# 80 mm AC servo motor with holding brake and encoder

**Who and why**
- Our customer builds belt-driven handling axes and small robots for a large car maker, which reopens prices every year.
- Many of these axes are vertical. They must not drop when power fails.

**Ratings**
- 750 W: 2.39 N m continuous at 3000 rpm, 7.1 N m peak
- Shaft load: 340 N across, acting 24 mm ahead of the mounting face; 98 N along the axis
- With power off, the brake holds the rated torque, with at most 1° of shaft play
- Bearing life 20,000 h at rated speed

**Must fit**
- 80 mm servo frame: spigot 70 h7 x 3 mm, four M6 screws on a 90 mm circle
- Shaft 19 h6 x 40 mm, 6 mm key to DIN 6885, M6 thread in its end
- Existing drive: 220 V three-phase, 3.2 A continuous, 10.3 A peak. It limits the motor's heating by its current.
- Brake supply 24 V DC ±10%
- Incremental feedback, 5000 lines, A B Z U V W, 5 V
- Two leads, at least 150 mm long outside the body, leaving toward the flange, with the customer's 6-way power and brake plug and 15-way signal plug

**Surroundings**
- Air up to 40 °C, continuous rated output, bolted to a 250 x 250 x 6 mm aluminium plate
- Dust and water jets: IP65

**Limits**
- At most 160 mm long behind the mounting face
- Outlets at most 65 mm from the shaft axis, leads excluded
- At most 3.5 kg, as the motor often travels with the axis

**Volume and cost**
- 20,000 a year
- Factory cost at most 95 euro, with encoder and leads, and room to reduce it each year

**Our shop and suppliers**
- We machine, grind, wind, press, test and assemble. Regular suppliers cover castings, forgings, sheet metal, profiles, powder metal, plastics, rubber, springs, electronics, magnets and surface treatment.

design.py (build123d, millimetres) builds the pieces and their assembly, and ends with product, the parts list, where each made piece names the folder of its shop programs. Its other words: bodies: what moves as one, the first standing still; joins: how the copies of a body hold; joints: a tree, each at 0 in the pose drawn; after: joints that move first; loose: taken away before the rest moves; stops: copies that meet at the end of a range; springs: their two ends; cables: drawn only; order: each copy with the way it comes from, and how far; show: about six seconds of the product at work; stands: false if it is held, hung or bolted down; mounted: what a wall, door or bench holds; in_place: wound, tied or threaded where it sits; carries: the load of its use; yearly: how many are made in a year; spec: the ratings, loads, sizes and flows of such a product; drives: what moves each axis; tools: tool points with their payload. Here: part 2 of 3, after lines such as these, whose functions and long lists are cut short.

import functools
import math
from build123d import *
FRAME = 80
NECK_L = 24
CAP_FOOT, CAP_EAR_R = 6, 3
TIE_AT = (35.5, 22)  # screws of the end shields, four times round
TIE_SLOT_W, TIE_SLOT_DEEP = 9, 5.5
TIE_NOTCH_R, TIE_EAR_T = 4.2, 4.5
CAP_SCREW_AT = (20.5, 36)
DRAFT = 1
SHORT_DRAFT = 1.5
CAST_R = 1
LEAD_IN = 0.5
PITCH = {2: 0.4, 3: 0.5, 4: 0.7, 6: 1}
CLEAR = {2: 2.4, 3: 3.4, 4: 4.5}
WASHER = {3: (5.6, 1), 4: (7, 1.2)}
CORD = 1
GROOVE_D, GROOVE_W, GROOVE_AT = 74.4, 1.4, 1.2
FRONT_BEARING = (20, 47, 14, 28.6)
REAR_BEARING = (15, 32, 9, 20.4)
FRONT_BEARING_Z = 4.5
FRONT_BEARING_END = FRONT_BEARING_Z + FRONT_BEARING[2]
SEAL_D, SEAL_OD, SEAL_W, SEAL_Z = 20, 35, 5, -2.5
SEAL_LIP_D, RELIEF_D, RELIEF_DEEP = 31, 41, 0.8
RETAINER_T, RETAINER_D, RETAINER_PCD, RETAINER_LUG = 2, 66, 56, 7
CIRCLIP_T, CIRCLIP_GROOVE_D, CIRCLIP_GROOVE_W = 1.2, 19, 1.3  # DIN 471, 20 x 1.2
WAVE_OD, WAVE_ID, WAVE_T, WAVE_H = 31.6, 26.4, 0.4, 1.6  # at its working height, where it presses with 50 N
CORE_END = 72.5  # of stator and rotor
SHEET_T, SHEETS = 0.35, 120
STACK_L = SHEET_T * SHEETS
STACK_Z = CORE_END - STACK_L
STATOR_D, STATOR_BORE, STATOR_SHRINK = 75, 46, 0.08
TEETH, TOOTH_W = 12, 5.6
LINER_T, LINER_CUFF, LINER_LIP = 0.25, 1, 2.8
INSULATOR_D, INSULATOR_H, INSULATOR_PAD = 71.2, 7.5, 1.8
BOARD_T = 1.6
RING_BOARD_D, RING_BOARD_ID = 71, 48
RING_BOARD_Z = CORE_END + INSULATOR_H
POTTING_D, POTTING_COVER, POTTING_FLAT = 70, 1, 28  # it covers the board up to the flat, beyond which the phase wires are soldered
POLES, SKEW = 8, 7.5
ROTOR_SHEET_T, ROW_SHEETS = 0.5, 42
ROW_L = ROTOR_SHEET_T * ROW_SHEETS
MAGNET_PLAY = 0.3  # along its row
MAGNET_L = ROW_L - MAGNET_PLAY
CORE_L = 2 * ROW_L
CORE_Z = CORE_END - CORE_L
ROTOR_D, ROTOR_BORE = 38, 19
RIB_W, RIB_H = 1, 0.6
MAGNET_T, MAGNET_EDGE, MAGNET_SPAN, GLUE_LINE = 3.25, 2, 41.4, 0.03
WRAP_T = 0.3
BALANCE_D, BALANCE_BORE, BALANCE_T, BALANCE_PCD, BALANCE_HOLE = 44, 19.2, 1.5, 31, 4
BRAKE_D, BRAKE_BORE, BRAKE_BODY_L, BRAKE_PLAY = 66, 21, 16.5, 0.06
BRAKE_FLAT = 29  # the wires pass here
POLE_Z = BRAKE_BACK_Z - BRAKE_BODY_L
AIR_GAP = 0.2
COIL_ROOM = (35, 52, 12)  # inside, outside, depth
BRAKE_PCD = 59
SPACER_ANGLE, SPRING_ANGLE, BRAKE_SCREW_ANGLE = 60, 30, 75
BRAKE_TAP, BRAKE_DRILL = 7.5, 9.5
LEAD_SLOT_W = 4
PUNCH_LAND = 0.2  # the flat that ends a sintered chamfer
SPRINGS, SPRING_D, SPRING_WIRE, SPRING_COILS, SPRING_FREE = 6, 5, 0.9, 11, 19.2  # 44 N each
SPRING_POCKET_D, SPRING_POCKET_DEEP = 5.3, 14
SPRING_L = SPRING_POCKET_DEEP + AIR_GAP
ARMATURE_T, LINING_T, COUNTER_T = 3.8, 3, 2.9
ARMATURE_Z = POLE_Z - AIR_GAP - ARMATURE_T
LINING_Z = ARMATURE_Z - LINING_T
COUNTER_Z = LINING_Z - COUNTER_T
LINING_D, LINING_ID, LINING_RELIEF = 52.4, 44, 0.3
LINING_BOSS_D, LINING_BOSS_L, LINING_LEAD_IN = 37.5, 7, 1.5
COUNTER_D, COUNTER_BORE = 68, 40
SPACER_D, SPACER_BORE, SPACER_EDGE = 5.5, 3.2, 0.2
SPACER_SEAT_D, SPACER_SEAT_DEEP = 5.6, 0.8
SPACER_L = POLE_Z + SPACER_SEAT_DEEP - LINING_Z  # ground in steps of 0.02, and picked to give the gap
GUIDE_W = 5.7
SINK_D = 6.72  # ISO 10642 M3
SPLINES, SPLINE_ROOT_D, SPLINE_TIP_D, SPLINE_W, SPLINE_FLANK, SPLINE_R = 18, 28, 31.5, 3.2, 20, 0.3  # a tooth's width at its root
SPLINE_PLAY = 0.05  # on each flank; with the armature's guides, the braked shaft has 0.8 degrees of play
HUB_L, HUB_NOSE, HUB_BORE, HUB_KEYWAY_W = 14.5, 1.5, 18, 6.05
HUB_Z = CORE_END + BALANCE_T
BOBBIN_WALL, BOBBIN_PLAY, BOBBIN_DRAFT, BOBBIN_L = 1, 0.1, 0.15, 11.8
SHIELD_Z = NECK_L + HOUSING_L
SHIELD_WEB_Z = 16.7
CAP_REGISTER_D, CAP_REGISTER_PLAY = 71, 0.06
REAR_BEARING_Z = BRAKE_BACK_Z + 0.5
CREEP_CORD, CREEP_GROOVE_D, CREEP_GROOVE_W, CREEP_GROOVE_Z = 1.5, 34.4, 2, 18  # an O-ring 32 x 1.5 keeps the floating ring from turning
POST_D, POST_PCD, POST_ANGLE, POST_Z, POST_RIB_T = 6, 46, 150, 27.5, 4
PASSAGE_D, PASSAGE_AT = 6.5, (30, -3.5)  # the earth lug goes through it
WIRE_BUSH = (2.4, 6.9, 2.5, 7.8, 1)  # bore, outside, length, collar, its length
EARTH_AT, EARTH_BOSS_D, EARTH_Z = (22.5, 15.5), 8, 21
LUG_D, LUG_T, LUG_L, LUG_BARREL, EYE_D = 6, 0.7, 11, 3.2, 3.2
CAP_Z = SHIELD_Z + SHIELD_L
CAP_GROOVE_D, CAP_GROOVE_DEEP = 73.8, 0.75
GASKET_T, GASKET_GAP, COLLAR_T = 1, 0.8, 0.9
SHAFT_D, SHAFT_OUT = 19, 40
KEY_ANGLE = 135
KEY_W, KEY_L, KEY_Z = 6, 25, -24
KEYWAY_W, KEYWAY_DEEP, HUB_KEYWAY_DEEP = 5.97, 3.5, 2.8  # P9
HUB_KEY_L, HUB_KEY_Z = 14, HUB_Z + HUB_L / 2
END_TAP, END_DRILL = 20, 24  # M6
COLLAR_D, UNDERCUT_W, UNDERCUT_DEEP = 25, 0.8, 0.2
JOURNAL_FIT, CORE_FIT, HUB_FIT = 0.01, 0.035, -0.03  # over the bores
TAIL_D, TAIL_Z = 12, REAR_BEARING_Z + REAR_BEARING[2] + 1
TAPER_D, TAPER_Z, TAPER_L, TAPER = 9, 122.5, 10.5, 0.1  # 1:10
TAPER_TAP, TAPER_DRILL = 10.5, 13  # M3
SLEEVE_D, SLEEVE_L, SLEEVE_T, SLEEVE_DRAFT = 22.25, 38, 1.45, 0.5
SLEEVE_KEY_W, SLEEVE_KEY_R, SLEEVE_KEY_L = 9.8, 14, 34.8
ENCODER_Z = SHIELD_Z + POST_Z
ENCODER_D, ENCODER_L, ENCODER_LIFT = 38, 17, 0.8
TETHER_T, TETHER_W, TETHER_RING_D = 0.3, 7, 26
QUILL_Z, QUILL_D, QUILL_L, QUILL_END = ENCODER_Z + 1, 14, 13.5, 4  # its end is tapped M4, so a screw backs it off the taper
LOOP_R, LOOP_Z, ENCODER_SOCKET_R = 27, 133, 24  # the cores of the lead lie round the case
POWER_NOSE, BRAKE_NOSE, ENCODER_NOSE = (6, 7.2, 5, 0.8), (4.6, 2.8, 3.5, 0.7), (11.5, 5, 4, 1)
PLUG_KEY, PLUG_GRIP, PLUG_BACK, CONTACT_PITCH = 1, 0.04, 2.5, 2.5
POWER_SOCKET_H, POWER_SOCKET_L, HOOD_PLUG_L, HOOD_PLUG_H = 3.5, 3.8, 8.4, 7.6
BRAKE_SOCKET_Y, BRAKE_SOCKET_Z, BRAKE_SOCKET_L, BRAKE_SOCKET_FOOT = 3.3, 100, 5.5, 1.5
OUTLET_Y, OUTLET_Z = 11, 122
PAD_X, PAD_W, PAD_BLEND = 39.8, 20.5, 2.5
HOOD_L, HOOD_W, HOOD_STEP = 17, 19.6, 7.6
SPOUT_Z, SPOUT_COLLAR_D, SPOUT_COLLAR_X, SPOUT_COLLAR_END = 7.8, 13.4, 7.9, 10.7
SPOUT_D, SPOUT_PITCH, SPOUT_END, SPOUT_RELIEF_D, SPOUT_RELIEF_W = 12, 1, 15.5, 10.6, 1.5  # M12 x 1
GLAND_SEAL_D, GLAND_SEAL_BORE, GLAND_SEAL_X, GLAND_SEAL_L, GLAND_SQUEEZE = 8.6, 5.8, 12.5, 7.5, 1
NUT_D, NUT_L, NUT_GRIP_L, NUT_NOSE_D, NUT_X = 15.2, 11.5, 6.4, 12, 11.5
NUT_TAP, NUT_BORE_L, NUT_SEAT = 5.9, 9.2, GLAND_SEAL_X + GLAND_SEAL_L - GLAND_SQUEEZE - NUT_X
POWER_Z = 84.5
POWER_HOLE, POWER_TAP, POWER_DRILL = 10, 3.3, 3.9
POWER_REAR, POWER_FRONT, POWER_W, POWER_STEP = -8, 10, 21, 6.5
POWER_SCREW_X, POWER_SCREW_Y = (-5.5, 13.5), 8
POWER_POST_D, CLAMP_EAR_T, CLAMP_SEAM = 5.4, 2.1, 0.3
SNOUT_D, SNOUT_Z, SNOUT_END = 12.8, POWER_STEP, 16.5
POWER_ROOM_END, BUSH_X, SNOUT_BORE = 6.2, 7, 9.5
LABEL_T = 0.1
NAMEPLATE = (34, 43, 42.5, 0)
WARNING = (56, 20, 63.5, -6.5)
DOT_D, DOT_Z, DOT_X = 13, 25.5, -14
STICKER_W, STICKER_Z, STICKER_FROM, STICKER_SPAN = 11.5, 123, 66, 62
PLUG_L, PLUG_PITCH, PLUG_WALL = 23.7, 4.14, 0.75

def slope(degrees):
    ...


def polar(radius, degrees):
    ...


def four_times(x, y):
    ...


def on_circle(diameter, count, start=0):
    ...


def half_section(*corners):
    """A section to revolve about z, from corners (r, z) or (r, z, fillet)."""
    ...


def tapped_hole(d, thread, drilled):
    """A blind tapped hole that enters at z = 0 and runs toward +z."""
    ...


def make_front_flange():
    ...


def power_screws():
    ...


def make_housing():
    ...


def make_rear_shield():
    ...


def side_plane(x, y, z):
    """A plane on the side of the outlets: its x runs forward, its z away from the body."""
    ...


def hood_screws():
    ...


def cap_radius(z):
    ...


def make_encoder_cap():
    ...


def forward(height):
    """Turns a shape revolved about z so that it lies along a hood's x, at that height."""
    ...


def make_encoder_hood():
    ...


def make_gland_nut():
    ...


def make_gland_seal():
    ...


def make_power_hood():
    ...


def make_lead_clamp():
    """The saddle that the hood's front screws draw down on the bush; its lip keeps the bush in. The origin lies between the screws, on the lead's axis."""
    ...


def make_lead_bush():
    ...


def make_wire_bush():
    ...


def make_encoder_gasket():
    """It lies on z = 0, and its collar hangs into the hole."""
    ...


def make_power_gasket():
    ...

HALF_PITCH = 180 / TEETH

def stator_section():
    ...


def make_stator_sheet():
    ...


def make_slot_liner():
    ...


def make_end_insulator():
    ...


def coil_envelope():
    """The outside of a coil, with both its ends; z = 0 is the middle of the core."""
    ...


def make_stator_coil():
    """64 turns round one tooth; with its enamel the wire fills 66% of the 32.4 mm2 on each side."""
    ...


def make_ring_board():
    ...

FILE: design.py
def make_potting():
    """Epoxy, cast under vacuum round a mandrel in the bore. It closes the slots, parts the phases, and buries the coils and their joints; z = 0 is the core's front face."""
    board = STACK_L + INSULATOR_H
    with BuildPart() as resin:
        with Locations((0, 0, -INSULATOR_H)):
            add(tube(STATOR_BORE, POTTING_D, board + INSULATOR_H + BOARD_T + POTTING_COVER))
        with Locations((POTTING_FLAT, 0, board)):
            Box(POTTING_D, POTTING_D, POTTING_D, align=(Align.MIN, Align.CENTER, Align.MIN), mode=Mode.SUBTRACT)
        with Locations((0, 0, board)):
            add(tube(RING_BOARD_ID, RING_BOARD_D, BOARD_T), mode=Mode.SUBTRACT)
        with Locations((0, 0, STACK_L / 2)), PolarLocations(0, TEETH):
            add(coil_envelope(), mode=Mode.SUBTRACT)
        extrude(stator_section(), amount=STACK_L, mode=Mode.SUBTRACT)
        with Locations(Location((0, 0, 0), (180, 0, 0)), (0, 0, STACK_L)):
            add(make_end_insulator(), mode=Mode.SUBTRACT)
        with Locations((0, 0, -LINER_CUFF)), PolarLocations(0, TEETH, HALF_PITCH):
            add(make_slot_liner(), mode=Mode.SUBTRACT)
    return resin.part


# ---------------------------------------------------------------- rotor

def shaft_outline():
    """Corners (r, z) of the shaft from its output end to the encoder's taper."""
    end, front, core = SHAFT_D / 2, (FRONT_BEARING[0] + JOURNAL_FIT) / 2, (ROTOR_BORE + CORE_FIT) / 2
    collar, hub, rear, tip = COLLAR_D / 2, (HUB_BORE + HUB_FIT) / 2, (REAR_BEARING[0] + JOURNAL_FIT) / 2, TAPER_Z + TAPER_L
    return [
        (end - 1, -SHAFT_OUT), (end, 1 - SHAFT_OUT), (end, SEAL_Z - 1), (front, SEAL_Z), (front, FRONT_BEARING_END), (collar - 0.3, FRONT_BEARING_END), (collar, FRONT_BEARING_END + 0.3),
        (collar, CORE_Z - BALANCE_T), (core, CORE_Z - BALANCE_T), (core, HUB_Z - 0.6), (hub, HUB_Z), (hub, REAR_BEARING_Z - 0.6), (hub - 0.3, REAR_BEARING_Z),
        (rear, REAR_BEARING_Z), (rear, TAIL_Z - 0.8), (rear - 0.4, TAIL_Z), (TAIL_D / 2, TAIL_Z), (TAIL_D / 2, TAPER_Z), (TAPER_D / 2, TAPER_Z),
        ((TAPER_D - TAPER * (TAPER_L - 0.3)) / 2, tip - 0.3), ((TAPER_D - TAPER * TAPER_L) / 2 - 0.3, tip)]


def shaft_grooves():
    """(root radius, from, to): the circlip's groove, and a relief for the grinding wheel at each shoulder."""
    collar = CORE_Z - BALANCE_T
    return [
        (CIRCLIP_GROOVE_D / 2, FRONT_BEARING_Z - CIRCLIP_GROOVE_W, FRONT_BEARING_Z), (FRONT_BEARING[0] / 2 - UNDERCUT_DEEP, FRONT_BEARING_END - UNDERCUT_W, FRONT_BEARING_END),
        (ROTOR_BORE / 2 - UNDERCUT_DEEP, collar, collar + UNDERCUT_W), (REAR_BEARING[0] / 2 - UNDERCUT_DEEP, REAR_BEARING_Z, REAR_BEARING_Z + UNDERCUT_W)]


def make_shaft():
    tip = TAPER_Z + TAPER_L
    with BuildPart() as shaft:
        revolve(half_section((0, -SHAFT_OUT), *shaft_outline(), (0, tip)), Axis.Z)
        for root, start, end in shaft_grooves():
            revolve(half_section((root, start), (root + 1, start), (root + 1, end), (root, end)), Axis.Z, mode=Mode.SUBTRACT)
        for diameter, z, length in ((SHAFT_D, KEY_Z, KEY_L), (HUB_BORE, HUB_KEY_Z, HUB_KEY_L)):
            with BuildSketch(side_plane(diameter / 2 - KEYWAY_DEEP, 0, z)):
                SlotOverall(length, KEYWAY_W)
            extrude(amount=KEY_W, mode=Mode.SUBTRACT)
        # a tapped centre in each end
        for d, place, thread, drilled in ((6, Location((0, 0, -SHAFT_OUT)), END_TAP, END_DRILL), (3, Location((0, 0, tip), (180, 0, 0)), TAPER_TAP, TAPER_DRILL)):
            with Locations(place):
                add(tapped_hole(d, thread, drilled), mode=Mode.SUBTRACT)
                Cone(d / 2 + 0.5, 0, (d / 2 + 0.5) / slope(30), align=(Align.CENTER, Align.CENTER, Align.MIN), mode=Mode.SUBTRACT)
    return shaft.part


def make_rotor_sheet():
    with BuildPart() as sheet:
        with BuildSketch():
            Circle(ROTOR_D / 2)
            with PolarLocations(ROTOR_D / 2, POLES, 180 / POLES):
                Rectangle(2 * RIB_H, RIB_W)
            Circle(ROTOR_BORE / 2, mode=Mode.SUBTRACT)
        extrude(amount=ROTOR_SHEET_T)
    return sheet.part


def make_magnet():
    inner, half = ROTOR_D / 2 + GLUE_LINE, MAGNET_SPAN / 2
    with BuildPart() as magnet:
        with BuildSketch():
            with BuildLine():
                ThreePointArc(polar(inner, -half), (inner, 0), polar(inner, half))
                Line(polar(inner, half), polar(inner + MAGNET_EDGE, half))
                ThreePointArc(polar(inner + MAGNET_EDGE, half), (ROTOR_D / 2 + MAGNET_T, 0), polar(inner + MAGNET_EDGE, -half))
                Line(polar(inner + MAGNET_EDGE, -half), polar(inner, -half))
            make_face()
        extrude(amount=MAGNET_L)
    return magnet.part


def tube(bore, outside, length):
    with BuildPart() as part:
        with BuildSketch():
            Circle(outside / 2)
            Circle(bore / 2, mode=Mode.SUBTRACT)
        extrude(amount=length)
    return part.part


def make_magnet_wrap():
    return tube(ROTOR_D + 2 * MAGNET_T, ROTOR_D + 2 * (MAGNET_T + WRAP_T), CORE_L)


def make_balance_ring():
    with BuildPart() as ring:
        with BuildSketch():
            Circle(BALANCE_D / 2)
            Circle(BALANCE_BORE / 2, mode=Mode.SUBTRACT)
            with PolarLocations(BALANCE_PCD / 2, POLES):
                Circle(BALANCE_HOLE / 2, mode=Mode.SUBTRACT)  # for balancing putty
        extrude(amount=BALANCE_T)
    return ring.part


def make_bearing_retainer():
    with BuildPart() as retainer:
        with BuildSketch():
            Circle(RETAINER_D / 2)
            Circle(RELIEF_D / 2, mode=Mode.SUBTRACT)
            with PolarLocations(RETAINER_PCD / 2, 4, 45):
                Circle(CLEAR[3] / 2, mode=Mode.SUBTRACT)
        extrude(amount=RETAINER_T)
    return retainer.part


def sleeve_form(inset):
    """The sleeve's outside, moved in by inset; z = 0 is its mouth, and the key lies at +x."""
    mouth, length = SLEEVE_D / 2 - inset, SLEEVE_L - inset
    with BuildPart() as form:
        revolve(half_section((0, 0), (mouth, 0), (mouth - length * slope(SLEEVE_DRAFT), length, 1.9 - inset), (0, length)), Axis.Z)
        with BuildSketch():
            with Locations((SLEEVE_KEY_R / 2, 0)):
                RectangleRounded(SLEEVE_KEY_R - 2 * inset, SLEEVE_KEY_W - 2 * inset, 1.8 - inset)
        extrude(amount=SLEEVE_KEY_L - inset, taper=SLEEVE_DRAFT)
    return form.part


def make_shaft_sleeve():
    with BuildPart() as sleeve:
        add(sleeve_form(0))
        add(sleeve_form(SLEEVE_T), mode=Mode.SUBTRACT)
    return sleeve.part


# ---------------------------------------------------------------- brake

def brake_plan(diameter):
    with BuildSketch() as plan:
        Circle(diameter / 2)
        with Locations((BRAKE_FLAT, 0)):
            Rectangle(diameter, diameter, align=(Align.MIN, Align.CENTER), mode=Mode.SUBTRACT)
    return plan.sketch


def coil_room():
    """The coil's pocket and the slot for its leads, in plan."""
    inside, outside, _ = COIL_ROOM
    with BuildSketch() as room:
        Circle(outside / 2)
        Rectangle(BRAKE_D, LEAD_SLOT_W, align=(Align.MIN, Align.CENTER))
        fillet([v for v in room.vertices() if 0 < v.X < outside / 2], CAST_R)
        Circle(inside / 2, mode=Mode.SUBTRACT)
    return room.sketch


def magnet_blank(stock):
    """The magnet body as sintered, with stock on its outside and on the pole face, which is z = 0."""
    r, land = (BRAKE_D - BRAKE_PLAY) / 2 + stock, (BRAKE_D - BRAKE_PLAY) / 2 - PUNCH_LAND
    with BuildPart() as blank:
        revolve(half_section(
            (BRAKE_BORE / 2, -stock), (r, -stock), (r, BRAKE_BODY_L - LEAD_IN), (land, BRAKE_BODY_L - LEAD_IN), (land - LEAD_IN, BRAKE_BODY_L), (BRAKE_BORE / 2, BRAKE_BODY_L)), Axis.Z)
        with Locations((BRAKE_FLAT, 0)):
            Box(BRAKE_D, BRAKE_D, BRAKE_D, align=(Align.MIN, Align.CENTER, Align.CENTER), mode=Mode.SUBTRACT)
        extrude(coil_room(), amount=COIL_ROOM[2], both=True, mode=Mode.SUBTRACT)
    return blank.part


def make_magnet_body():
    with BuildPart() as body:
        add(magnet_blank(0))
        with BuildSketch():
            with PolarLocations(BRAKE_PCD / 2, SPRINGS, SPRING_ANGLE):
                Circle(SPRING_POCKET_D / 2)
        extrude(amount=SPRING_POCKET_DEEP, mode=Mode.SUBTRACT)
        with BuildSketch():
            with PolarLocations(BRAKE_PCD / 2, 3, SPACER_ANGLE):
                Circle(SPACER_SEAT_D / 2)
        extrude(amount=SPACER_SEAT_DEEP, mode=Mode.SUBTRACT)
        with Locations(*on_circle(BRAKE_PCD, 3, SPACER_ANGLE), *[Location((x, y, BRAKE_BODY_L), (180, 0, 0)) for x, y in on_circle(BRAKE_PCD, 3, BRAKE_SCREW_ANGLE)]):
            add(tapped_hole(3, BRAKE_TAP, BRAKE_DRILL), mode=Mode.SUBTRACT)
    return body.part


def bobbin_room():
    """The room for the brake's wire, between the bobbin's cheeks."""
    core, rim = COIL_ROOM[0] / 2 + BOBBIN_PLAY + BOBBIN_DRAFT + BOBBIN_WALL, COIL_ROOM[1] / 2 - 0.2
    return [(core, BOBBIN_WALL + 0.1), (rim, BOBBIN_WALL), (rim, BOBBIN_L - BOBBIN_WALL), (core, BOBBIN_L - BOBBIN_WALL - 0.1)]


def make_brake_bobbin():
    bore, (first, second, third, fourth) = COIL_ROOM[0] / 2 + BOBBIN_PLAY, bobbin_room()
    with BuildPart() as bobbin:
        revolve(half_section((bore, 0), (second[0], 0), second, first, fourth, third, (third[0], BOBBIN_L), (bore + BOBBIN_DRAFT, BOBBIN_L)), Axis.Z)
    return bobbin.part


def make_brake_coil():
    with BuildPart() as coil:
        revolve(half_section(*bobbin_room()), Axis.Z)
    return coil.part


def make_brake_spring():
    return tube(SPRING_D - 2 * SPRING_WIRE, SPRING_D, SPRING_L)


def make_armature():
    with BuildPart() as armature:
        with BuildSketch():
            add(brake_plan(BRAKE_D))
            Circle(BRAKE_BORE / 2, mode=Mode.SUBTRACT)
            with PolarLocations(BRAKE_PCD / 2 + GUIDE_W / 2, 3, SPACER_ANGLE):
                SlotCenterToCenter(GUIDE_W, GUIDE_W, mode=Mode.SUBTRACT)  # it slides on the spacers
        extrude(amount=ARMATURE_T)
    return armature.part


def spline(play=0):
    """The outline of the hub's straight-flanked teeth, or with play that of the disc's bore; tips and roots have three times the flanks' play."""
    root, tip = SPLINE_ROOT_D / 2 + 3 * play, SPLINE_TIP_D / 2 + 3 * play
    flank = [(r, SPLINE_W / 2 + play - (r - SPLINE_ROOT_D / 2) * slope(SPLINE_FLANK)) for r in (root - 1, tip)]
    with BuildSketch() as outline:
        Circle(root)
        with PolarLocations(0, SPLINES):
            Polygon(*[(r, -w) for r, w in flank], *reversed(flank), align=None)
        fillet([v for v in outline.vertices() if abs(v.Y) > 0.01], SPLINE_R)
    return outline.sketch


def lining_moulding(stock):
    """The friction disc as pressed, with stock on the two rings that rub, and a plain bore with a cone that finds the hub."""
    outer, inner, top, web = LINING_D / 2, LINING_ID / 2, LINING_T + stock, LINING_T - LINING_RELIEF
    boss, bore = LINING_BOSS_D / 2, SPLINE_ROOT_D / 2
    with BuildPart() as disc:
        revolve(half_section(
            (bore, LINING_LEAD_IN - LINING_BOSS_L), (SPLINE_TIP_D / 2 + LEAD_IN, -LINING_BOSS_L), (boss - LINING_BOSS_L * slope(SHORT_DRAFT), -LINING_BOSS_L), (boss, LINING_RELIEF, 0.8),
            (inner - LINING_RELIEF, LINING_RELIEF), (inner + stock, -stock), (outer + stock * slope(DRAFT), -stock), (outer - top * slope(DRAFT), top),
            (inner + stock, top), (inner - LINING_RELIEF, web), (bore - LINING_BOSS_L * slope(SHORT_DRAFT), web)), Axis.Z)
    return disc.part


def make_friction_disc():
    with BuildPart() as disc:
        add(lining_moulding(0))
        extrude(spline(SPLINE_PLAY), amount=LINING_BOSS_L + LINING_T, both=True, mode=Mode.SUBTRACT)
    return disc.part


def make_counter_plate():
    with BuildPart() as plate:
        with BuildSketch():
            add(brake_plan(COUNTER_D))
            Circle(COUNTER_BORE / 2, mode=Mode.SUBTRACT)
        extrude(amount=COUNTER_T)
        with Locations(*[Location((x, y, 0), (180, 0, 0)) for x, y in on_circle(BRAKE_PCD, 3, SPACER_ANGLE)]):
            CounterSinkHole(CLEAR[3] / 2, SINK_D / 2, counter_sink_angle=90)
    return plate.part


def make_brake_spacer():
    with BuildPart() as spacer:
        add(tube(SPACER_BORE, SPACER_D, SPACER_L))
        chamfer(spacer.edges().filter_by(GeomType.CIRCLE).group_by(SortBy.RADIUS)[-1], SPACER_EDGE)
    return spacer.part


def hub_blank(bore):
    with BuildPart() as hub:
        extrude(spline(), amount=HUB_L - HUB_NOSE)
        with Locations((0, 0, HUB_L - HUB_NOSE)):
            Cone(SPLINE_ROOT_D / 2 - PUNCH_LAND, SPLINE_ROOT_D / 2 - 0.7, HUB_NOSE, align=(Align.CENTER, Align.CENTER, Align.MIN))
        with BuildSketch():
            Circle(bore / 2)
            Rectangle(HUB_BORE / 2 + HUB_KEYWAY_DEEP, HUB_KEYWAY_W, align=(Align.MIN, Align.CENTER))
        extrude(amount=HUB_L, mode=Mode.SUBTRACT)
    return hub.part


def make_brake_hub():
    return hub_blank(HUB_BORE)


# ---------------------------------------------------------------- plugs and encoder

def socket_size(nose):
    wide, high, _, wall = nose
    return wide + 2 * wall, high + 2 * wall


def plug_nose(nose, grip=0):
    """It hangs under z = 0, the socket's mouth; one corner is cut off, so that it goes in one way only."""
    wide, high, long, _ = nose
    with BuildPart() as part:
        with BuildSketch() as section:
            Rectangle(wide + grip, high)
            chamfer(section.vertices().sort_by_distance((wide, high, 0))[0], PLUG_KEY)
        extrude(amount=-long)
    return part.part


def straight_plug(nose):
    with BuildPart() as plug:
        add(plug_nose(nose, PLUG_GRIP))
        Box(*socket_size(nose), PLUG_BACK, align=(Align.CENTER, Align.CENTER, Align.MIN))
    return plug.part


def make_power_socket():
    """Its round shank stands in the housing's wall, and the hood keeps its head from turning."""
    with BuildPart() as socket:
        with BuildSketch():
            RectangleRounded(*socket_size(POWER_NOSE), 0.5)
        extrude(amount=-POWER_SOCKET_H)
        with Locations((0, 0, -POWER_SOCKET_H)):
            Cylinder(POWER_HOLE / 2 - 0.05, POWER_SOCKET_L, align=(Align.CENTER, Align.CENTER, Align.MAX))
        add(plug_nose(POWER_NOSE), mode=Mode.SUBTRACT)
    return socket.part


def make_hood_plug():
    """A right-angle plug: the lead enters its front, and the hood keeps it in its socket."""
    with BuildPart() as plug:
        Box(HOOD_PLUG_L, HOOD_PLUG_L, HOOD_PLUG_H, align=(Align.CENTER, Align.CENTER, Align.MIN))
        fillet(plug.edges().filter_by(Axis.Z) + plug.edges().group_by(Axis.Z)[-1], 1)
        add(plug_nose(POWER_NOSE, PLUG_GRIP))
    return plug.part


def make_brake_socket():
    """Its foot, toward +y, is potted in the slot for the coil's ends."""
    wide, high = socket_size(BRAKE_NOSE)
    with BuildPart() as socket:
        Box(wide, high, BRAKE_SOCKET_L, align=(Align.CENTER, Align.CENTER, Align.MAX))
        with Locations((0, high / 2, -BRAKE_SOCKET_Y)):
            Box(wide, BRAKE_SOCKET_FOOT, LEAD_SLOT_W - 0.2, align=(Align.CENTER, Align.MIN, Align.CENTER))
        add(plug_nose(BRAKE_NOSE), mode=Mode.SUBTRACT)
    return socket.part


def encoder_socket():
    """The mouth of the encoder's socket, seen from the tether; it faces along the loop."""
    return Plane(origin=(0, -ENCODER_SOCKET_R, LOOP_Z - ENCODER_Z), x_dir=(0, 0, 1), z_dir=(-1, 0, 0)).location


def make_encoder():
    """The case, which holds bearings, disc, read head and line drivers; z = 0 is the underside of its tether."""
    wide, high = socket_size(ENCODER_NOSE)
    with BuildPart() as case:
        with BuildSketch():
            SlotCenterToCenter(POST_PCD, TETHER_W, rotation=POST_ANGLE)
            with PolarLocations(POST_PCD / 2, 2, POST_ANGLE):
                Circle(EYE_D / 2, mode=Mode.SUBTRACT)
        extrude(amount=TETHER_T)
        end = ENCODER_LIFT + ENCODER_L
        revolve(half_section((0, 0), (TETHER_RING_D / 2, 0), (TETHER_RING_D / 2, ENCODER_LIFT), (ENCODER_D / 2, ENCODER_LIFT), (ENCODER_D / 2, end, CAST_R), (0, end)), Axis.Z)
        with Locations(encoder_socket() * Pos(0, -high / 2)):
            Box(wide, ENCODER_SOCKET_R - QUILL_D / 2, high, align=(Align.CENTER, Align.MIN, Align.MAX))
        with Locations(encoder_socket()):
            add(plug_nose(ENCODER_NOSE), mode=Mode.SUBTRACT)
        Cylinder(QUILL_D / 2 + 0.05, end, align=(Align.CENTER, Align.CENTER, Align.MIN), mode=Mode.SUBTRACT)
    return case.part


def taper_radius(z):
    return (TAPER_D - TAPER * (z - TAPER_Z)) / 2


def make_encoder_quill():
    floor, r = QUILL_L - QUILL_END, QUILL_D / 2
    with BuildPart() as quill:
        revolve(half_section(
            (taper_radius(QUILL_Z + LEAD_IN), LEAD_IN), (taper_radius(QUILL_Z) + LEAD_IN, 0), (r, 0), (r, QUILL_L), (2, QUILL_L), (2, floor), (taper_radius(QUILL_Z + floor), floor)), Axis.Z)
    return quill.part


# ---------------------------------------------------------------- standard parts

def shank(d, length, top=0):
    return half_section((0, -length), (0.38 * d, -length), (d / 2, 0.12 * d - length), (d / 2, top), (0, top))


def cap_screw(d, length):
    """ISO 4762."""
    head, key = {3: (5.5, 2.5), 4: (7, 3)}[d]
    with BuildPart() as screw:
        revolve(shank(d, length), Axis.Z)
        revolve(half_section((0, 0), (head / 2, 0), (head / 2, 0.9 * d), (0.45 * head, d), (0, d)), Axis.Z)
        with BuildSketch(Plane.XY.offset(d)):
            RegularPolygon(key / 2, 6, major_radius=False)
        extrude(amount=-0.55 * d, mode=Mode.SUBTRACT)
    return screw.part


def pan_screw(d, length):
    """ISO 7045."""
    head, high = {2: (4, 1.6), 3: (5.6, 2.4)}[d]
    with BuildPart() as screw:
        revolve(shank(d, length), Axis.Z)
        revolve(half_section((0, 0), (head / 2, 0), (head / 2, high, 0.55 * high), (0, high)), Axis.Z)
        with BuildSketch(Plane.XY.offset(high)):
            Rectangle(0.55 * head, 0.13 * head)
            Rectangle(0.13 * head, 0.55 * head)
        extrude(amount=-0.55 * high, mode=Mode.SUBTRACT)
    return screw.part


def make_retainer_screw():
    """ISO 7380 M3 x 8."""
    head, high, rim, crown = 5.7, 1.65, 0.25, 2.3
    with BuildPart() as screw:
        revolve(shank(3, 8), Axis.Z)
        with BuildSketch(Plane.XZ):
            with BuildLine():
                Polyline((crown / 2, high), (0, high), (0, 0), (head / 2, 0), (head / 2, rim))
                RadiusArc((head / 2, rim), (crown / 2, high), -head / 2)
            make_face()
        revolve(axis=Axis.Z)
        with BuildSketch(Plane.XY.offset(high)):
            RegularPolygon(1, 6, major_radius=False)
        extrude(amount=-1, mode=Mode.SUBTRACT)
    return screw.part


def spring_washer(d):
    outside, thick = WASHER[d]
    with BuildPart() as washer:
        add(tube(d + 0.1, outside, thick))
        with Locations(Location((outside / 2, 0, thick / 2), (30, 0, 0))):
            Box(outside, 0.25, 4 * thick, mode=Mode.SUBTRACT)
    return washer.part


def make_counter_screw():
    """ISO 10642 M3 x 16."""
    sunk = (SINK_D - 3) / 2
    with BuildPart() as screw:
        revolve(shank(3, 16, -sunk), Axis.Z)
        revolve(half_section((0, -sunk), (1.5, -sunk), (SINK_D / 2, 0), (0, 0)), Axis.Z)
        with BuildSketch():
            RegularPolygon(1, 6, major_radius=False)
        extrude(amount=-1.3, mode=Mode.SUBTRACT)
    return screw.part


def inner_ring(bore, outside, width, ring):
    with BuildPart() as part:
        add(tube(bore, ring, width))
        chamfer(part.edges().filter_by(GeomType.CIRCLE).group_by(SortBy.RADIUS)[0], LEAD_IN)
    return part.part


def outer_ring(bore, outside, width, ring):
    """With its balls and both seals."""
    with BuildPart() as part:
        add(tube(ring + 0.6, outside, width))
        chamfer(part.edges().filter_by(GeomType.CIRCLE).group_by(SortBy.RADIUS)[-1], LEAD_IN)
    return part.part


def make_shaft_seal():
    """Its back is z = 0; its open side, with the spring, is fitted outward."""
    r, h, w = SEAL_D / 2, (SEAL_OD - SEAL_D) / 2, SEAL_W
    ring = [(0.93, 0), (1, 0.1), (1, 0.9), (0.93, 1), (0.76, 1), (0.72, 0.95), (0.72, 0.28)]
    lip = [(0.3, 0.28), (0.25, 0.42), (0.3, 0.56), (0.3, 0.76), (0.36, 0.8), (0.36, 0.88), (0.3, 0.95), (0.23, 0.95), (0, 0.72), (0.205, 0.28), (0.22, 0)]
    with BuildPart() as seal:
        with BuildSketch(Plane.XZ):
            with BuildLine():
                Polyline(*[(r + a * h, b * w) for a, b in ring], *[(r + a * w, b * w) for a, b in lip], close=True)
            make_face()
            with Locations((r + 0.34 * w, 0.66 * w)):
                Circle(0.07 * w)  # garter spring
            with BuildLine():
                Polyline(*[(r + a * w, b * w) for a, b in [(0.25, 0.02), (0.25, 0.2), (0, 0.1), (0, 0.04)]], close=True)  # dust lip
            make_face()
        revolve(axis=Axis.Z)
    return seal.part


def make_wave_washer():
    wave = (WAVE_H - WAVE_T) / 2
    inner, outer = (Edge.make_spline([(*polar(d / 2, a), wave + wave * math.cos(math.radians(3 * a))) for a in range(0, 360, 10)], periodic=True) for d in (WAVE_ID, WAVE_OD))
    with BuildPart() as washer:
        extrude(Face.make_surface_from_curves(inner, outer), amount=WAVE_T, dir=(0, 0, 1))
    return washer.part


def make_circlip():
    inner, lug, back, hole, wide, gap = CIRCLIP_GROOVE_D / 2, 4, 2.6, 2, 4, 3.6
    across = (gap + wide) / 2
    with BuildPart() as ring:
        with BuildSketch() as flat:
            with Locations((0, 0.2 * back)):
                Circle(inner + 0.8 * back)
            with Locations((-across, -0.6 * inner), (across, -0.6 * inner)):
                Rectangle(wide, inner + lug, align=(Align.CENTER, Align.MAX))
            Circle(inner + lug, mode=Mode.INTERSECT)
            Circle(inner, mode=Mode.SUBTRACT)
            Rectangle(gap, inner + 2 * lug, align=(Align.CENTER, Align.MAX), mode=Mode.SUBTRACT)
            fillet(flat.vertices(), 0.15 * back)
            down = math.sqrt((inner + lug - hole) ** 2 - across**2)
            with Locations((-across, -down), (across, -down)):
                Circle(hole / 2, mode=Mode.SUBTRACT)
        extrude(amount=CIRCLIP_T)
    return ring.part


def parallel_key(length):
    with BuildPart() as key:
        with BuildSketch():
            SlotOverall(length, KEY_W)
        extrude(amount=KEY_W)
        chamfer(key.edges().group_by(Axis.Z)[0] + key.edges().group_by(Axis.Z)[-1], 0.3)
    return key.part


def o_ring(bore, cord=CORD):
    with BuildPart() as ring:
        Torus((bore + cord) / 2, cord / 2)
    return ring.part


def make_earth_lug():
    with BuildPart() as lug:
        with BuildSketch():
            Circle(LUG_D / 2)
            Rectangle(LUG_L - 4, LUG_BARREL - 0.6, align=(Align.MIN, Align.CENTER))
            Circle(EYE_D / 2, mode=Mode.SUBTRACT)
        extrude(amount=LUG_T)
        with BuildSketch(Plane.YZ.offset(LUG_L)):
            with Locations((0, LUG_BARREL / 2)):
                Circle(LUG_BARREL / 2)
                Circle(LUG_BARREL / 2 - LUG_T, mode=Mode.SUBTRACT)
        extrude(amount=-5)
    return lug.part


def lead_plug(columns, rows):
    """A latched crimp housing lying on z = 0; the lead enters at x = 0."""
    wide, high = columns * PLUG_PITCH + 2 * PLUG_WALL, rows * PLUG_PITCH + 2 * PLUG_WALL
    with BuildPart() as plug:
        Box(PLUG_L * 0.6, wide, high, align=(Align.MIN, Align.CENTER, Align.MIN))
        fillet(plug.edges().filter_by(Axis.X), 1)
        with BuildSketch(Plane.YZ.offset(PLUG_L * 0.6)):
            with Locations((0, high / 2)):
                with GridLocations(PLUG_PITCH, PLUG_PITCH, columns, rows):
                    RectangleRounded(PLUG_PITCH - 0.6, PLUG_PITCH - 0.6, 0.8)
                    Circle(1, mode=Mode.SUBTRACT)
        extrude(amount=PLUG_L * 0.4)
        with BuildSketch(Plane.XZ):
            with BuildLine():
                Polyline(*[(x, high + z) for x, z in ((9, 0), (11, 0), (11, 1.6), (19, 1.6), (19, 0.6), (21.5, 1.6), (21.5, 2.8), (3, 2.8), (3, 1.6), (9, 1.6))], close=True)
            make_face()
        extrude(amount=2, both=True)
    return plug.part


def label(along, across, radius=2):
    with BuildPart() as film:
        with BuildSketch():
            RectangleRounded(along, across, radius)
        extrude(amount=LABEL_T)
    return film.part


def make_inspection_dot():
    with BuildPart() as dot:
        Cylinder(DOT_D / 2, LABEL_T, align=(Align.CENTER, Align.CENTER, Align.MIN))
    return dot.part


def make_encoder_sticker():
    front, rear = cap_radius(STICKER_Z - CAP_Z), cap_radius(STICKER_Z + STICKER_W - CAP_Z)
    with BuildPart() as sticker:
        revolve(half_section((front, 0), (front + LABEL_T, 0), (rear + LABEL_T, STICKER_W), (rear, STICKER_W)), Axis.Z, STICKER_SPAN)
    return sticker.part


# ---------------------------------------------------------------- assembly

MOTOR = Plane(origin=(0, 0, FRAME / 2), x_dir=(0, -1, 0), z_dir=(-1, 0, 0)).location
ROTOR = MOTOR * Rot(0, 0, KEY_ANGLE)
ENCODER_HOOD = side_plane(PAD_X + GASKET_GAP, OUTLET_Y, OUTLET_Z).location
POWER_HOOD = side_plane(FRAME / 2 + GASKET_GAP, 0, POWER_Z).location
POWER_SOCKET = side_plane(FRAME / 2 + POWER_SOCKET_H, 0, POWER_Z).location
BRAKE_SOCKET_X = BRAKE_FLAT + socket_size(BRAKE_NOSE)[1] / 2
BRAKE_SOCKET = Plane(origin=(BRAKE_SOCKET_X, BRAKE_SOCKET_Y, BRAKE_SOCKET_Z), x_dir=(0, 0, -1), z_dir=(0, 1, 0)).location
FLIP = Rot(180, 0, 0)
LUG_ANGLE = math.degrees(math.atan2(PASSAGE_AT[1] - EARTH_AT[1], PASSAGE_AT[0] - EARTH_AT[0]))
POWER_PLUG_AT, ENCODER_PLUG_AT, PLUG_ANGLE = (-120, -165), (-120, -140), 180


def at(z, x=0, y=0):
    return MOTOR * Pos(x, y, z)


def top_plane(x, z):
    return Plane(origin=(x, FRAME / 2, z), x_dir=(0, 0, -1), z_dir=(0, 1, 0)).location


def placed(x, y, z):
    return list(at(z, x, y).position)


def routed(corners, radius):
    """The way of a cable along straight runs between the corners, each corner rounded."""
    points = [Vector(*c) for c in corners]
    ways = [(b - a).normalized() for a, b in zip(points, points[1:])]
    stops = [(points[0], ways[0])]
    for corner, come, go in zip(points[1:], ways, ways[1:]):
        reach = radius * slope(come.get_angle(go) / 2)
        stops += [(corner - come * reach, come), (corner + go * reach, go)]
    return [["frame", list(p), list(w)] for p, w in (*stops, (points[-1], ways[-1]))]


def wire(d, colour, *corners):
    return {"d": d, "finish": f"{colour} plastic", "through": routed([placed(*c) for c in corners], 3.05 * d)}


def heading(point, way):
    """A point of a cable and its direction there, both given in the motor."""
    return ["frame", placed(*point), list((Vector(placed(*way)) - Vector(placed(0, 0, 0))).normalized())]


def copies(name, count, first=1):
    return [f"{name}-{k}" for k in range(first, first + count)]


def put(names, way, travel):
    return {"put": [names] if isinstance(names, str) else names, "from": list(way), "travel": travel}


def radially(degrees):
    """The way out from the motor's axis at that angle."""
    x, y = polar(1, degrees)
    return [0, -x, y]


if __name__ == "__main__":
    stator_sheet, rotor_sheet, liner, insulator, coil, magnet = make_stator_sheet(), make_rotor_sheet(), make_slot_liner(), make_end_insulator(), make_stator_coil(), make_magnet()
    balance_ring, spring, spacer, body_ring, counter_screw = make_balance_ring(), make_brake_spring(), make_brake_spacer(), o_ring(GROOVE_D - 0.2), make_counter_screw()
    front_screw, rear_screw, brake_screw, tie_washer, cap_washer = cap_screw(4, 30), cap_screw(4, 16), cap_screw(3, 8), spring_washer(4), spring_washer(3)
    m3x6, m3x12, m2x12, m2x10, retainer_screw = pan_screw(3, 6), pan_screw(3, 12), pan_screw(2, 12), pan_screw(2, 10), make_retainer_screw()
    groove = GROOVE_AT + GROOVE_W / 2
    under = Pos(0, 0, -GASKET_GAP)
    assembly = Compound(children=[
        at(NECK_L) * make_housing(),  # Housing-1
        at(0) * make_front_flange(),  # Front flange-1
        at(SHIELD_Z) * make_rear_shield(),  # Rear shield-1

        at(CAP_Z) * make_encoder_cap(),  # Encoder cap-1
        at(CAP_Z + CAP_GROOVE_DEEP / 2) * o_ring(CAP_REGISTER_D),  # Cap O-ring-1
        *[at(z) * body_ring for z in (NECK_L + groove, SHIELD_Z - groove)],  # O-ring
        *[at(TIE_SLOT_DEEP, x, y) * FLIP * tie_washer for x, y in four_times(*TIE_AT)],  # Front tie washer
        *[at(TIE_SLOT_DEEP - WASHER[4][1], x, y) * FLIP * front_screw for x, y in four_times(*TIE_AT)],  # Front tie screw
        *[at(SHIELD_Z + TIE_EAR_T, x, y) * tie_washer for x, y in four_times(*TIE_AT)],  # Rear tie washer
        *[at(SHIELD_Z + TIE_EAR_T + WASHER[4][1], x, y) * rear_screw for x, y in four_times(*TIE_AT)],  # Rear tie screw
        *[at(CAP_Z + CAP_FOOT, x, y) * cap_washer for x, y in four_times(*CAP_SCREW_AT)],  # Cap washer
        *[at(CAP_Z + CAP_FOOT + WASHER[3][1], x, y) * m3x12 for x, y in four_times(*CAP_SCREW_AT)],  # Cap screw
        *[at(STACK_Z + k * SHEET_T) * stator_sheet for k in range(SHEETS)],  # Stator sheet
        *[at(STACK_Z - LINER_CUFF) * Rot(0, 0, (2 * k + 1) * HALF_PITCH) * liner for k in range(TEETH)],  # Slot liner
        at(STACK_Z) * FLIP * insulator,  # End insulator-1
        at(CORE_END) * insulator,  # End insulator-2
        *[at(STACK_Z + STACK_L / 2) * Rot(0, 0, 2 * k * HALF_PITCH) * coil for k in range(TEETH)],  # Stator coil
        at(RING_BOARD_Z) * make_ring_board(),  # Ring board-1
        at(STACK_Z) * make_potting(),  # Potting-1
        ROTOR * make_shaft(),  # Shaft-1
        ROTOR * side_plane(SHAFT_D / 2 - KEYWAY_DEEP, 0, KEY_Z).location * parallel_key(KEY_L),  # Shaft key-1
        ROTOR * Pos(0, 0, SLEEVE_L - SLEEVE_T - SHAFT_OUT) * FLIP * make_shaft_sleeve(),  # Shaft sleeve-1
        *[ROTOR * Pos(0, 0, CORE_Z + k * ROTOR_SHEET_T) * Rot(0, 0, SKEW * (k // ROW_SHEETS)) * rotor_sheet for k in range(2 * ROW_SHEETS)],  # Rotor sheet
        *[ROTOR * Pos(0, 0, CORE_Z + row * ROW_L + MAGNET_PLAY / 2) * Rot(0, 0, row * SKEW + k * 360 / POLES) * magnet for row in (0, 1) for k in range(POLES)],  # Magnet
        ROTOR * Pos(0, 0, CORE_Z) * make_magnet_wrap(),  # Magnet wrap-1
        *[ROTOR * Pos(0, 0, z) * balance_ring for z in (CORE_Z - BALANCE_T, CORE_END)],  # Balance ring
        at(FRONT_BEARING_Z) * inner_ring(*FRONT_BEARING),  # Front bearing inner-1
        at(FRONT_BEARING_Z) * outer_ring(*FRONT_BEARING),  # Front bearing outer-1
        at(FRONT_BEARING_Z - CIRCLIP_T) * make_circlip(),  # Circlip-1
        at(FRONT_BEARING_END) * make_bearing_retainer(),  # Bearing retainer-1
        *[at(FRONT_BEARING_END + RETAINER_T, x, y) * retainer_screw for x, y in on_circle(RETAINER_PCD, 4, 45)],  # Retainer screw
        at(SEAL_Z + SEAL_W) * FLIP * make_shaft_seal(),  # Shaft seal-1
        at(REAR_BEARING_Z) * inner_ring(*REAR_BEARING),  # Rear bearing inner-1
        at(REAR_BEARING_Z) * outer_ring(*REAR_BEARING),  # Rear bearing outer-1
        at(REAR_BEARING_Z + REAR_BEARING[2]) * make_wave_washer(),  # Wave washer-1
        at(SHIELD_Z + CREEP_GROOVE_Z + CREEP_GROOVE_W / 2) * o_ring(REAR_BEARING[1], CREEP_CORD),  # Bearing O-ring-1
        at(POLE_Z) * make_magnet_body(),  # Magnet body-1
        at(POLE_Z + COIL_ROOM[2] - BOBBIN_L) * make_brake_bobbin(),  # Brake bobbin-1
        at(POLE_Z + COIL_ROOM[2] - BOBBIN_L) * make_brake_coil(),  # Brake coil-1
        MOTOR * BRAKE_SOCKET * make_brake_socket(),  # Brake socket-1
        MOTOR * BRAKE_SOCKET * straight_plug(BRAKE_NOSE),  # Brake plug-1
        *[at(POLE_Z - AIR_GAP, x, y) * spring for x, y in on_circle(BRAKE_PCD, SPRINGS, SPRING_ANGLE)],  # Brake spring
        *[at(LINING_Z, x, y) * spacer for x, y in on_circle(BRAKE_PCD, 3, SPACER_ANGLE)],  # Brake spacer
        at(ARMATURE_Z) * make_armature(),  # Armature-1
        ROTOR * Pos(0, 0, LINING_Z) * make_friction_disc(),  # Friction disc-1
        at(COUNTER_Z) * make_counter_plate(),  # Counter plate-1
        *[at(COUNTER_Z, x, y) * FLIP * counter_screw for x, y in on_circle(BRAKE_PCD, 3, SPACER_ANGLE)],  # Counter screw
        *[at(SHIELD_Z + SHIELD_WEB_Z, x, y) * brake_screw for x, y in on_circle(BRAKE_PCD, 3, BRAKE_SCREW_ANGLE)],  # Brake screw
        ROTOR * Pos(0, 0, HUB_Z) * make_brake_hub(),  # Brake hub-1
        ROTOR * side_plane(HUB_BORE / 2 - KEYWAY_DEEP, 0, HUB_KEY_Z).location * parallel_key(HUB_KEY_L),  # Hub key-1
        at(SHIELD_Z + EARTH_Z, *EARTH_AT) * Rot(0, 0, LUG_ANGLE) * make_earth_lug(),  # Earth lug-1
        at(SHIELD_Z + SHIELD_WEB_Z - WIRE_BUSH[2], *PASSAGE_AT) * make_wire_bush(),  # Wire bush-1
        at(SHIELD_Z + EARTH_Z + LUG_T, *EARTH_AT) * cap_washer,  # Earth washer-1
        at(SHIELD_Z + EARTH_Z + LUG_T + WASHER[3][1], *EARTH_AT) * pan_screw(3, 8),  # Earth screw-1
        at(ENCODER_Z) * make_encoder(),  # Encoder-1
        at(QUILL_Z) * make_encoder_quill(),  # Encoder quill-1
        *[at(ENCODER_Z + TETHER_T, x, y) * m3x6 for x, y in on_circle(POST_PCD, 2, POST_ANGLE)],  # Tether screw
        at(QUILL_Z + QUILL_L) * cap_screw(3, 12),  # Hub screw-1
        at(ENCODER_Z) * encoder_socket() * straight_plug(ENCODER_NOSE),  # Board plug-1
        MOTOR * ENCODER_HOOD * under * make_encoder_gasket(),  # Encoder gasket-1
        MOTOR * ENCODER_HOOD * make_encoder_hood(),  # Encoder hood-1
        *[MOTOR * ENCODER_HOOD * Pos(x, y, HOOD_STEP) * m2x12 for x, y in hood_screws()],  # Encoder hood screw
        MOTOR * ENCODER_HOOD * forward(SPOUT_Z) * Pos(0, 0, GLAND_SEAL_X) * make_gland_seal(),  # Gland seal-1
        MOTOR * ENCODER_HOOD * forward(SPOUT_Z) * Pos(0, 0, NUT_X) * make_gland_nut(),  # Gland nut-1
        MOTOR * POWER_SOCKET * make_power_socket(),  # Power socket-1
        MOTOR * POWER_SOCKET * make_hood_plug(),  # Hood plug-1
        MOTOR * POWER_HOOD * under * make_power_gasket(),  # Power gasket-1
        MOTOR * POWER_HOOD * make_power_hood(),  # Power hood-1
        *[MOTOR * POWER_HOOD * Pos(x, y, POWER_STEP) * m2x10 for x, y in power_screws()[:2]],  # Power hood screw
        MOTOR * POWER_HOOD * forward(SNOUT_Z) * Pos(0, 0, BUSH_X) * make_lead_bush(),  # Lead bush-1
        MOTOR * POWER_HOOD * Pos(POWER_SCREW_X[1], 0, SNOUT_Z) * make_lead_clamp(),  # Lead clamp-1
        *[MOTOR * POWER_HOOD * Pos(x, y, SNOUT_Z + CLAMP_EAR_T) * m2x12 for x, y in power_screws()[2:]],  # Snout screw
        Pos(*POWER_PLUG_AT) * Rot(0, 0, PLUG_ANGLE) * lead_plug(3, 2),  # Power plug-1
        Pos(*ENCODER_PLUG_AT) * Rot(0, 0, PLUG_ANGLE) * lead_plug(5, 3),  # Encoder plug-1
        MOTOR * side_plane(FRAME / 2, NAMEPLATE[3], NAMEPLATE[2]).location * label(*NAMEPLATE[:2]),  # Nameplate-1
        MOTOR * top_plane(WARNING[3], WARNING[2]) * label(*WARNING[:2]),  # Warning label-1
        MOTOR * top_plane(DOT_X, DOT_Z) * make_inspection_dot(),  # Inspection dot-1
        at(STICKER_Z) * Rot(0, 0, STICKER_FROM) * make_encoder_sticker(),  # Encoder sticker-1
    ])

FRONT, REAR, SIDE, UP = (1, 0, 0), (-1, 0, 0), (0, -1, 0), (0, 0, 1)
STATOR_SHEETS, ROTOR_SHEETS, MAGNETS = copies("Stator sheet", SHEETS), copies("Rotor sheet", 2 * ROW_SHEETS), copies("Magnet", 2 * POLES)
COILS, LINERS = copies("Stator coil", TEETH), copies("Slot liner", TEETH)
LOCKED = [
    ("Retainer screw", 4, "Front flange-1"), ("Counter screw", 3, "Magnet body-1"), ("Brake screw", 3, "Magnet body-1"), ("Tether screw", 2, "Rear shield-1"),
    ("Hub screw", 1, "Shaft-1"), ("Encoder hood screw", 4, "Encoder cap-1"), ("Power hood screw", 2, "Housing-1"), ("Snout screw", 2, "Housing-1")]
POWER_X, POWER_IN = FRAME / 2 + GASKET_GAP + SNOUT_Z, POWER_Z - HOOD_PLUG_L / 2  # where the power lead ends in its plug
CONTACT_X, FRONT_ROW, REAR_ROW = FRAME / 2 - POWER_SOCKET_L, POWER_Z - CONTACT_PITCH / 2, POWER_Z + CONTACT_PITCH / 2  # the back of the power socket
PHASE_D, EARTH_D, BRAKE_WIRE_D = 1.3, 1.6, 1.2
BUNDLE_D, BUNDLE_R = 3.8, 11.6  # the cores of the encoder's lead, and their bends
ENCODER_X, ENCODER_IN = PAD_X + GASKET_GAP + SPOUT_Z, OUTLET_Z + 1.5 - BUNDLE_R
POWER_PLUG_IN, ENCODER_PLUG_IN = PLUG_PITCH + PLUG_WALL, 1.5 * PLUG_PITCH + PLUG_WALL
LUG_IN = [a + b for a, b in zip(EARTH_AT, polar(LUG_L - 4, LUG_ANGLE))]
LUG_Z = SHIELD_Z + EARTH_Z + LUG_BARREL / 2


def made(folder, material, finish, **more):
    return {"folder": folder, "material": material, "finish": finish, **more}


def bought(name, material, finish, grams, **more):
    return {"bought": name, "material": material, "finish": finish, "grams": grams, **more}


def thread(male, start, end):
    return [{"male": male, "d": SPOUT_D, "pitch": SPOUT_PITCH, "from": start, "to": end}]


ENCODER = "optical encoder 38 mm, hollow taper shaft 9 mm, own bearings, leaf tether, 5000 lines, A B Z U V W, RS-422, 5 V 1 W, to 120 C"
M3_WASHER = bought("spring lock washer M3, DIN 7980, square section, 3.1 x 5.6 x 1", "zinc steel", "zinc steel", 0.11)
M4_WASHER = bought("spring lock washer M4, DIN 7980, square section, 4.1 x 7 x 1.2", "zinc steel", "zinc steel", 0.19)

product = {
    "name": "AC servo motor 80 mm, 750 W, with holding brake",
    "yearly": 20000,
    "pieces": {
        "Housing": made("housing", "aluminium 6063-T6", "#1b1b1d paint"),
        "Front flange": made("front_flange", "aluminium A380", "#1b1b1d paint"),
        "Rear shield": made("rear_shield", "aluminium A380", "#1b1b1d paint"),
        "Encoder cap": made("encoder_cap", "aluminium A380", "#2c2c2e paint"),
        "Stator sheet": made("stator_sheet", "electrical steel M270-35A", "steel"),
        "Slot liner": made("slot_liner", "PET", "#efe6cf plastic"),  # the film is faced with aramid paper, class F
        "End insulator": made("end_insulator", "PBT-GF30 V0", "#e8e4d8 plastic"),
        "Ring board": made("ring_board", "FR4", "green"),
        "Shaft": made("shaft", "steel C45", "bright steel"),
        "Shaft sleeve": made("shaft_sleeve", "LDPE", "#e0a012 plastic", flexible=True),
        "Rotor sheet": made("rotor_sheet", "electrical steel M400-50A", "steel"),
        "Balance ring": made("balance_ring", "brass C260", "brass"),
        "Bearing retainer": made("bearing_retainer", "steel DC01", "zinc steel"),
        "Magnet body": made("magnet_body", "sintered steel", "blackened steel"),  # pure iron powder, which is soft-magnetic
        "Brake bobbin": made("brake_bobbin", "PBT-GF30 V0", "black plastic"),
        "Brake spring": made("brake_spring", "spring steel", "bright steel"),
        "Brake spacer": made("brake_spacer", "free-cutting steel 11SMnPb30", "blackened steel"),
        "Armature": made("armature", "mild steel S235", "blackened steel"),
        "Friction disc": made("friction_disc", "bakelite", "#5a4a3a plastic"),  # a fibre-filled phenolic friction compound
        "Counter plate": made("counter_plate", "mild steel S235", "blackened steel"),
        "Brake hub": made("brake_hub", "sintered steel", "steel"),
        "Encoder gasket": made("encoder_gasket", "rubber FKM", "black rubber"),
        "Encoder hood": made("encoder_hood", "PA6-GF30", "#2c2c2e plastic", threads=thread(True, [SPOUT_COLLAR_END + SPOUT_RELIEF_W, 0, SPOUT_Z], [SPOUT_END, 0, SPOUT_Z])),
        "Gland seal": made("gland_seal", "rubber NBR", "black rubber"),
        "Gland nut": made("gland_nut", "PA6", "#252527 plastic", threads=thread(False, [0, 0, 0], [0, 0, NUT_TAP])),
        "Power gasket": made("power_gasket", "rubber FKM", "black rubber"),
        "Power hood": made("power_hood", "PA6-GF30 V0", "#19191a plastic"),
        "Lead clamp": made("lead_clamp", "PA6-GF30 V0", "#19191a plastic"),
        "Lead bush": made("lead_bush", "rubber FKM", "black rubber"),
        "Wire bush": made("wire_bush", "rubber FKM", "black rubber"),
        "Stator coil": bought("enamelled copper wire 0.6 mm, class F, motor winding of 64 turns, 0.45 ohm", "copper", "copper", 19),
        "Potting": bought("epoxy potting resin, mineral-filled, class F", "epoxy resin", "#3a2a22 plastic", 45),
        "Brake coil": bought("enamelled copper wire 0.25 mm, class F, brake coil of 900 turns wound in layers, 24 V 13 W", "copper", "copper", 55),
        "Magnet": bought("arc magnet NdFeB N45UH, 14.9 x 3.25 x 20.7, nickel plated", "neodymium", "nickel", 6.45),
        "Magnet wrap": bought("glass-fibre banding tape 0.3 mm, resin-impregnated", "glass fibre", "#cfc58a plastic", 3),
        # Both bearings are ordered with clearance C3, as their press fits take up the normal one, and with two non-contact FKM seals (2RZ), which run cool, and polyurea grease for 160 C.
        "Front bearing inner": {"bought": "BEARING 6204"},
        "Front bearing outer": {"bought": "BEARING 6204"},
        "Rear bearing inner": {"bought": "BEARING 6002"},
        "Rear bearing outer": {"bought": "BEARING 6002"},
        "Shaft seal": bought("rotary shaft seal 20 x 35 x 5, type AS, fkm", "rubber FKM", "black rubber", 7),
        "Wave washer": bought("wave spring washer for bearing 6002, 31.6 x 26.4 x 0.4, 50 N", "spring steel", "bright steel", 0.75, flexible=True),
        "Circlip": bought("shaft circlip DIN 471 20 x 1.2, groove 19 x 1.3", "spring steel", "blackened spring steel", 1.3, flexible=True),
        "Shaft key": bought("parallel key DIN6885 A 6 x 6 x 25, steel C45", "steel C45", "bright steel", 6.7),
        "Hub key": bought("parallel key DIN6885 A 6 x 6 x 14, steel C45", "steel C45", "bright steel", 3.6),
        "O-ring": {"bought": "ORING 74x1", "material": "rubber FKM"},
        "Cap O-ring": {"bought": "ORING 71x1", "material": "rubber FKM"},
        "Bearing O-ring": {"bought": "ORING 32x1.5", "material": "rubber FKM"},
        "Encoder": bought(ENCODER, "aluminium", "black plastic", 45),
        "Encoder quill": bought(ENCODER, "stainless steel 303", "bright steel", 12, threads=[
            {"male": False, "d": 4, "pitch": PITCH[4], "from": [0, 0, QUILL_L - QUILL_END], "to": [0, 0, QUILL_L]}]),
        "Board plug": bought("latching crimp plug, keyed, 16 ways in two rows, 1.25 mm pitch, 50 V 1 A, to 125 C", "PBT-GF30 V0", "white plastic", 0.6),
        "Power socket": bought("panel socket for crimp contacts, keyed, 6 ways, 2.5 mm pitch, 250 V 8 A, 12 A for 10 s, to 125 C", "PBT-GF30 V0", "black plastic", 1),
        "Hood plug": bought("right-angle crimp plug, keyed, 6 ways, 2.5 mm pitch, 250 V 8 A, 12 A for 10 s, to 125 C", "PBT-GF30 V0", "black plastic", 1.3),
        "Brake socket": bought("socket with solder tags, keyed, 2 ways, 2 mm pitch, 50 V 2 A, to 125 C", "PBT-GF30 V0", "white plastic", 0.25),
        "Brake plug": bought("latching crimp plug, keyed, 2 ways, 2 mm pitch, 50 V 2 A, to 125 C", "PBT-GF30 V0", "white plastic", 0.2),
        "Earth lug": bought("crimp ring terminal DIN 46234 M3, 0.5-1 mm2, for the earth wire", "copper, tinned", "tin", 0.5),
        "Power plug": bought("latching crimp plug, 6 ways, 4.14 mm pitch, 600 V 9 A", "PA6 V0", "white plastic", 5),
        "Encoder plug": bought("latching crimp plug, 15 ways, 4.14 mm pitch, 600 V 9 A", "PA6 V0", "white plastic", 10),
        "Nameplate": bought("self-adhesive polyester label 43 x 34", "PET", "#c9cacc plastic", 0.2),
        "Warning label": bought("self-adhesive polyester label 56 x 20, printed with the hot-surface sign", "PET", "#dededa plastic", 0.15),
        "Inspection dot": bought("self-adhesive polyester label, round, 13", "PET", "#e6e6e0 plastic", 0.02),
        "Encoder sticker": bought("self-adhesive polyester label 40 x 11.5", "PET", "#e6e6e6 plastic", 0.06),
        "Front tie washer": M4_WASHER,
        "Rear tie washer": M4_WASHER,
        "Cap washer": M3_WASHER,
        "Earth washer": M3_WASHER,
        "Front tie screw": {"bought": "ISO4762 M4x30", "finish": "blackened steel"},
        "Rear tie screw": {"bought": "ISO4762 M4x16", "finish": "zinc steel"},
        "Cap screw": {"bought": "ISO7045 M3x12", "finish": "zinc steel"},
        "Retainer screw": {"bought": "ISO7380 M3x8"},
        "Counter screw": {"bought": "ISO10642 M3x16"},
        "Brake screw": {"bought": "ISO4762 M3x8"},
        "Earth screw": {"bought": "ISO7045 M3x8"},
        "Tether screw": {"bought": "ISO7045 M3x6"},
        "Hub screw": {"bought": "ISO4762 M3x12"},
        "Encoder hood screw": {"bought": "ISO7045 M2x12", "finish": "zinc steel"},
        "Power hood screw": {"bought": "ISO7045 M2x10", "finish": "zinc steel"},
        "Snout screw": {"bought": "ISO7045 M2x12", "finish": "zinc steel"},
    },
    "bodies": {
        "frame": ["Housing-1"],
        # The friction disc floats on its hub, and moves 0.1 off the counter plate when the brake opens; it is listed with the rotor
        "rotor": ["Shaft-1", "Shaft key-1", *ROTOR_SHEETS, *MAGNETS, "Magnet wrap-1", *copies("Balance ring", 2), "Front bearing inner-1", "Rear bearing inner-1",
                  "Circlip-1", "Brake hub-1", "Hub key-1", "Friction disc-1", "Encoder quill-1", "Hub screw-1"],
        "armature": ["Armature-1"],
        "sleeve": ["Shaft sleeve-1"],
    },
    "joins": [
        # The sheets are bonded by their baking varnish.
        *[[a, b, "glue"] for stack in (STATOR_SHEETS, ROTOR_SHEETS) for a, b in zip(stack, stack[1:])],
        # The stator is shrunk in, and also set in retaining compound, which holds it when the housing is hot
        *[[sheet, "Housing-1", "press"] for sheet in STATOR_SHEETS],
        *[[sheet, "Shaft-1", "press"] for sheet in ROTOR_SHEETS],
        ["Balance ring-1", ROTOR_SHEETS[0], "glue"], ["Balance ring-2", ROTOR_SHEETS[-1], "glue"],
        ["End insulator-1", STATOR_SHEETS[0], "glue"], ["End insulator-2", STATOR_SHEETS[-1], "glue"],
        *[[liner, STATOR_SHEETS[0], "glue"] for liner in LINERS],
        *[[coil, "End insulator-2", "glue"] for coil in COILS],
        *[[coil, "Ring board-1", "solder"] for coil in COILS],
        ["Potting-1", "End insulator-2", "glue"],
        *[[magnet, ROTOR_SHEETS[k // POLES * ROW_SHEETS + (ROW_SHEETS - 1) // 2], "glue"] for k, magnet in enumerate(MAGNETS)],
        *[["Magnet wrap-1", magnet, "glue"] for magnet in MAGNETS],
        ["Front bearing outer-1", "Front flange-1", "press"],
        ["Front bearing inner-1", "Shaft-1", "press"], ["Rear bearing inner-1", "Shaft-1", "press"], ["Brake hub-1", "Shaft-1", "glue"],
        ["Shaft key-1", "Shaft-1", "press"], ["Hub key-1", "Shaft-1", "press"], ["Circlip-1", "Shaft-1", "snap"], ["Shaft seal-1", "Front flange-1", "press"],
        ["Brake bobbin-1", "Magnet body-1", "glue"], ["Brake coil-1", "Brake bobbin-1", "glue"],
        ["Brake socket-1", "Magnet body-1", "glue"], ["Power socket-1", "Housing-1", "glue"], ["Hood plug-1", "Power socket-1", "press"],
        ["Board plug-1", "Encoder-1", "press"], ["Brake plug-1", "Brake socket-1", "press"],  # each is held by its own latch
        ["Lead bush-1", "Power hood-1", "press"], ["Wire bush-1", "Rear shield-1", "press"],
        # Thread-locker holds the screws that have no spring washer, and seals the two that pass through the housing's wall.
        *[[screw, part, "glue"] for name, count, part in LOCKED for screw in copies(name, count)],
        ["Nameplate-1", "Housing-1", "glue"], ["Warning label-1", "Housing-1", "glue"], ["Inspection dot-1", "Housing-1", "glue"], ["Encoder sticker-1", "Encoder cap-1", "glue"],
    ],
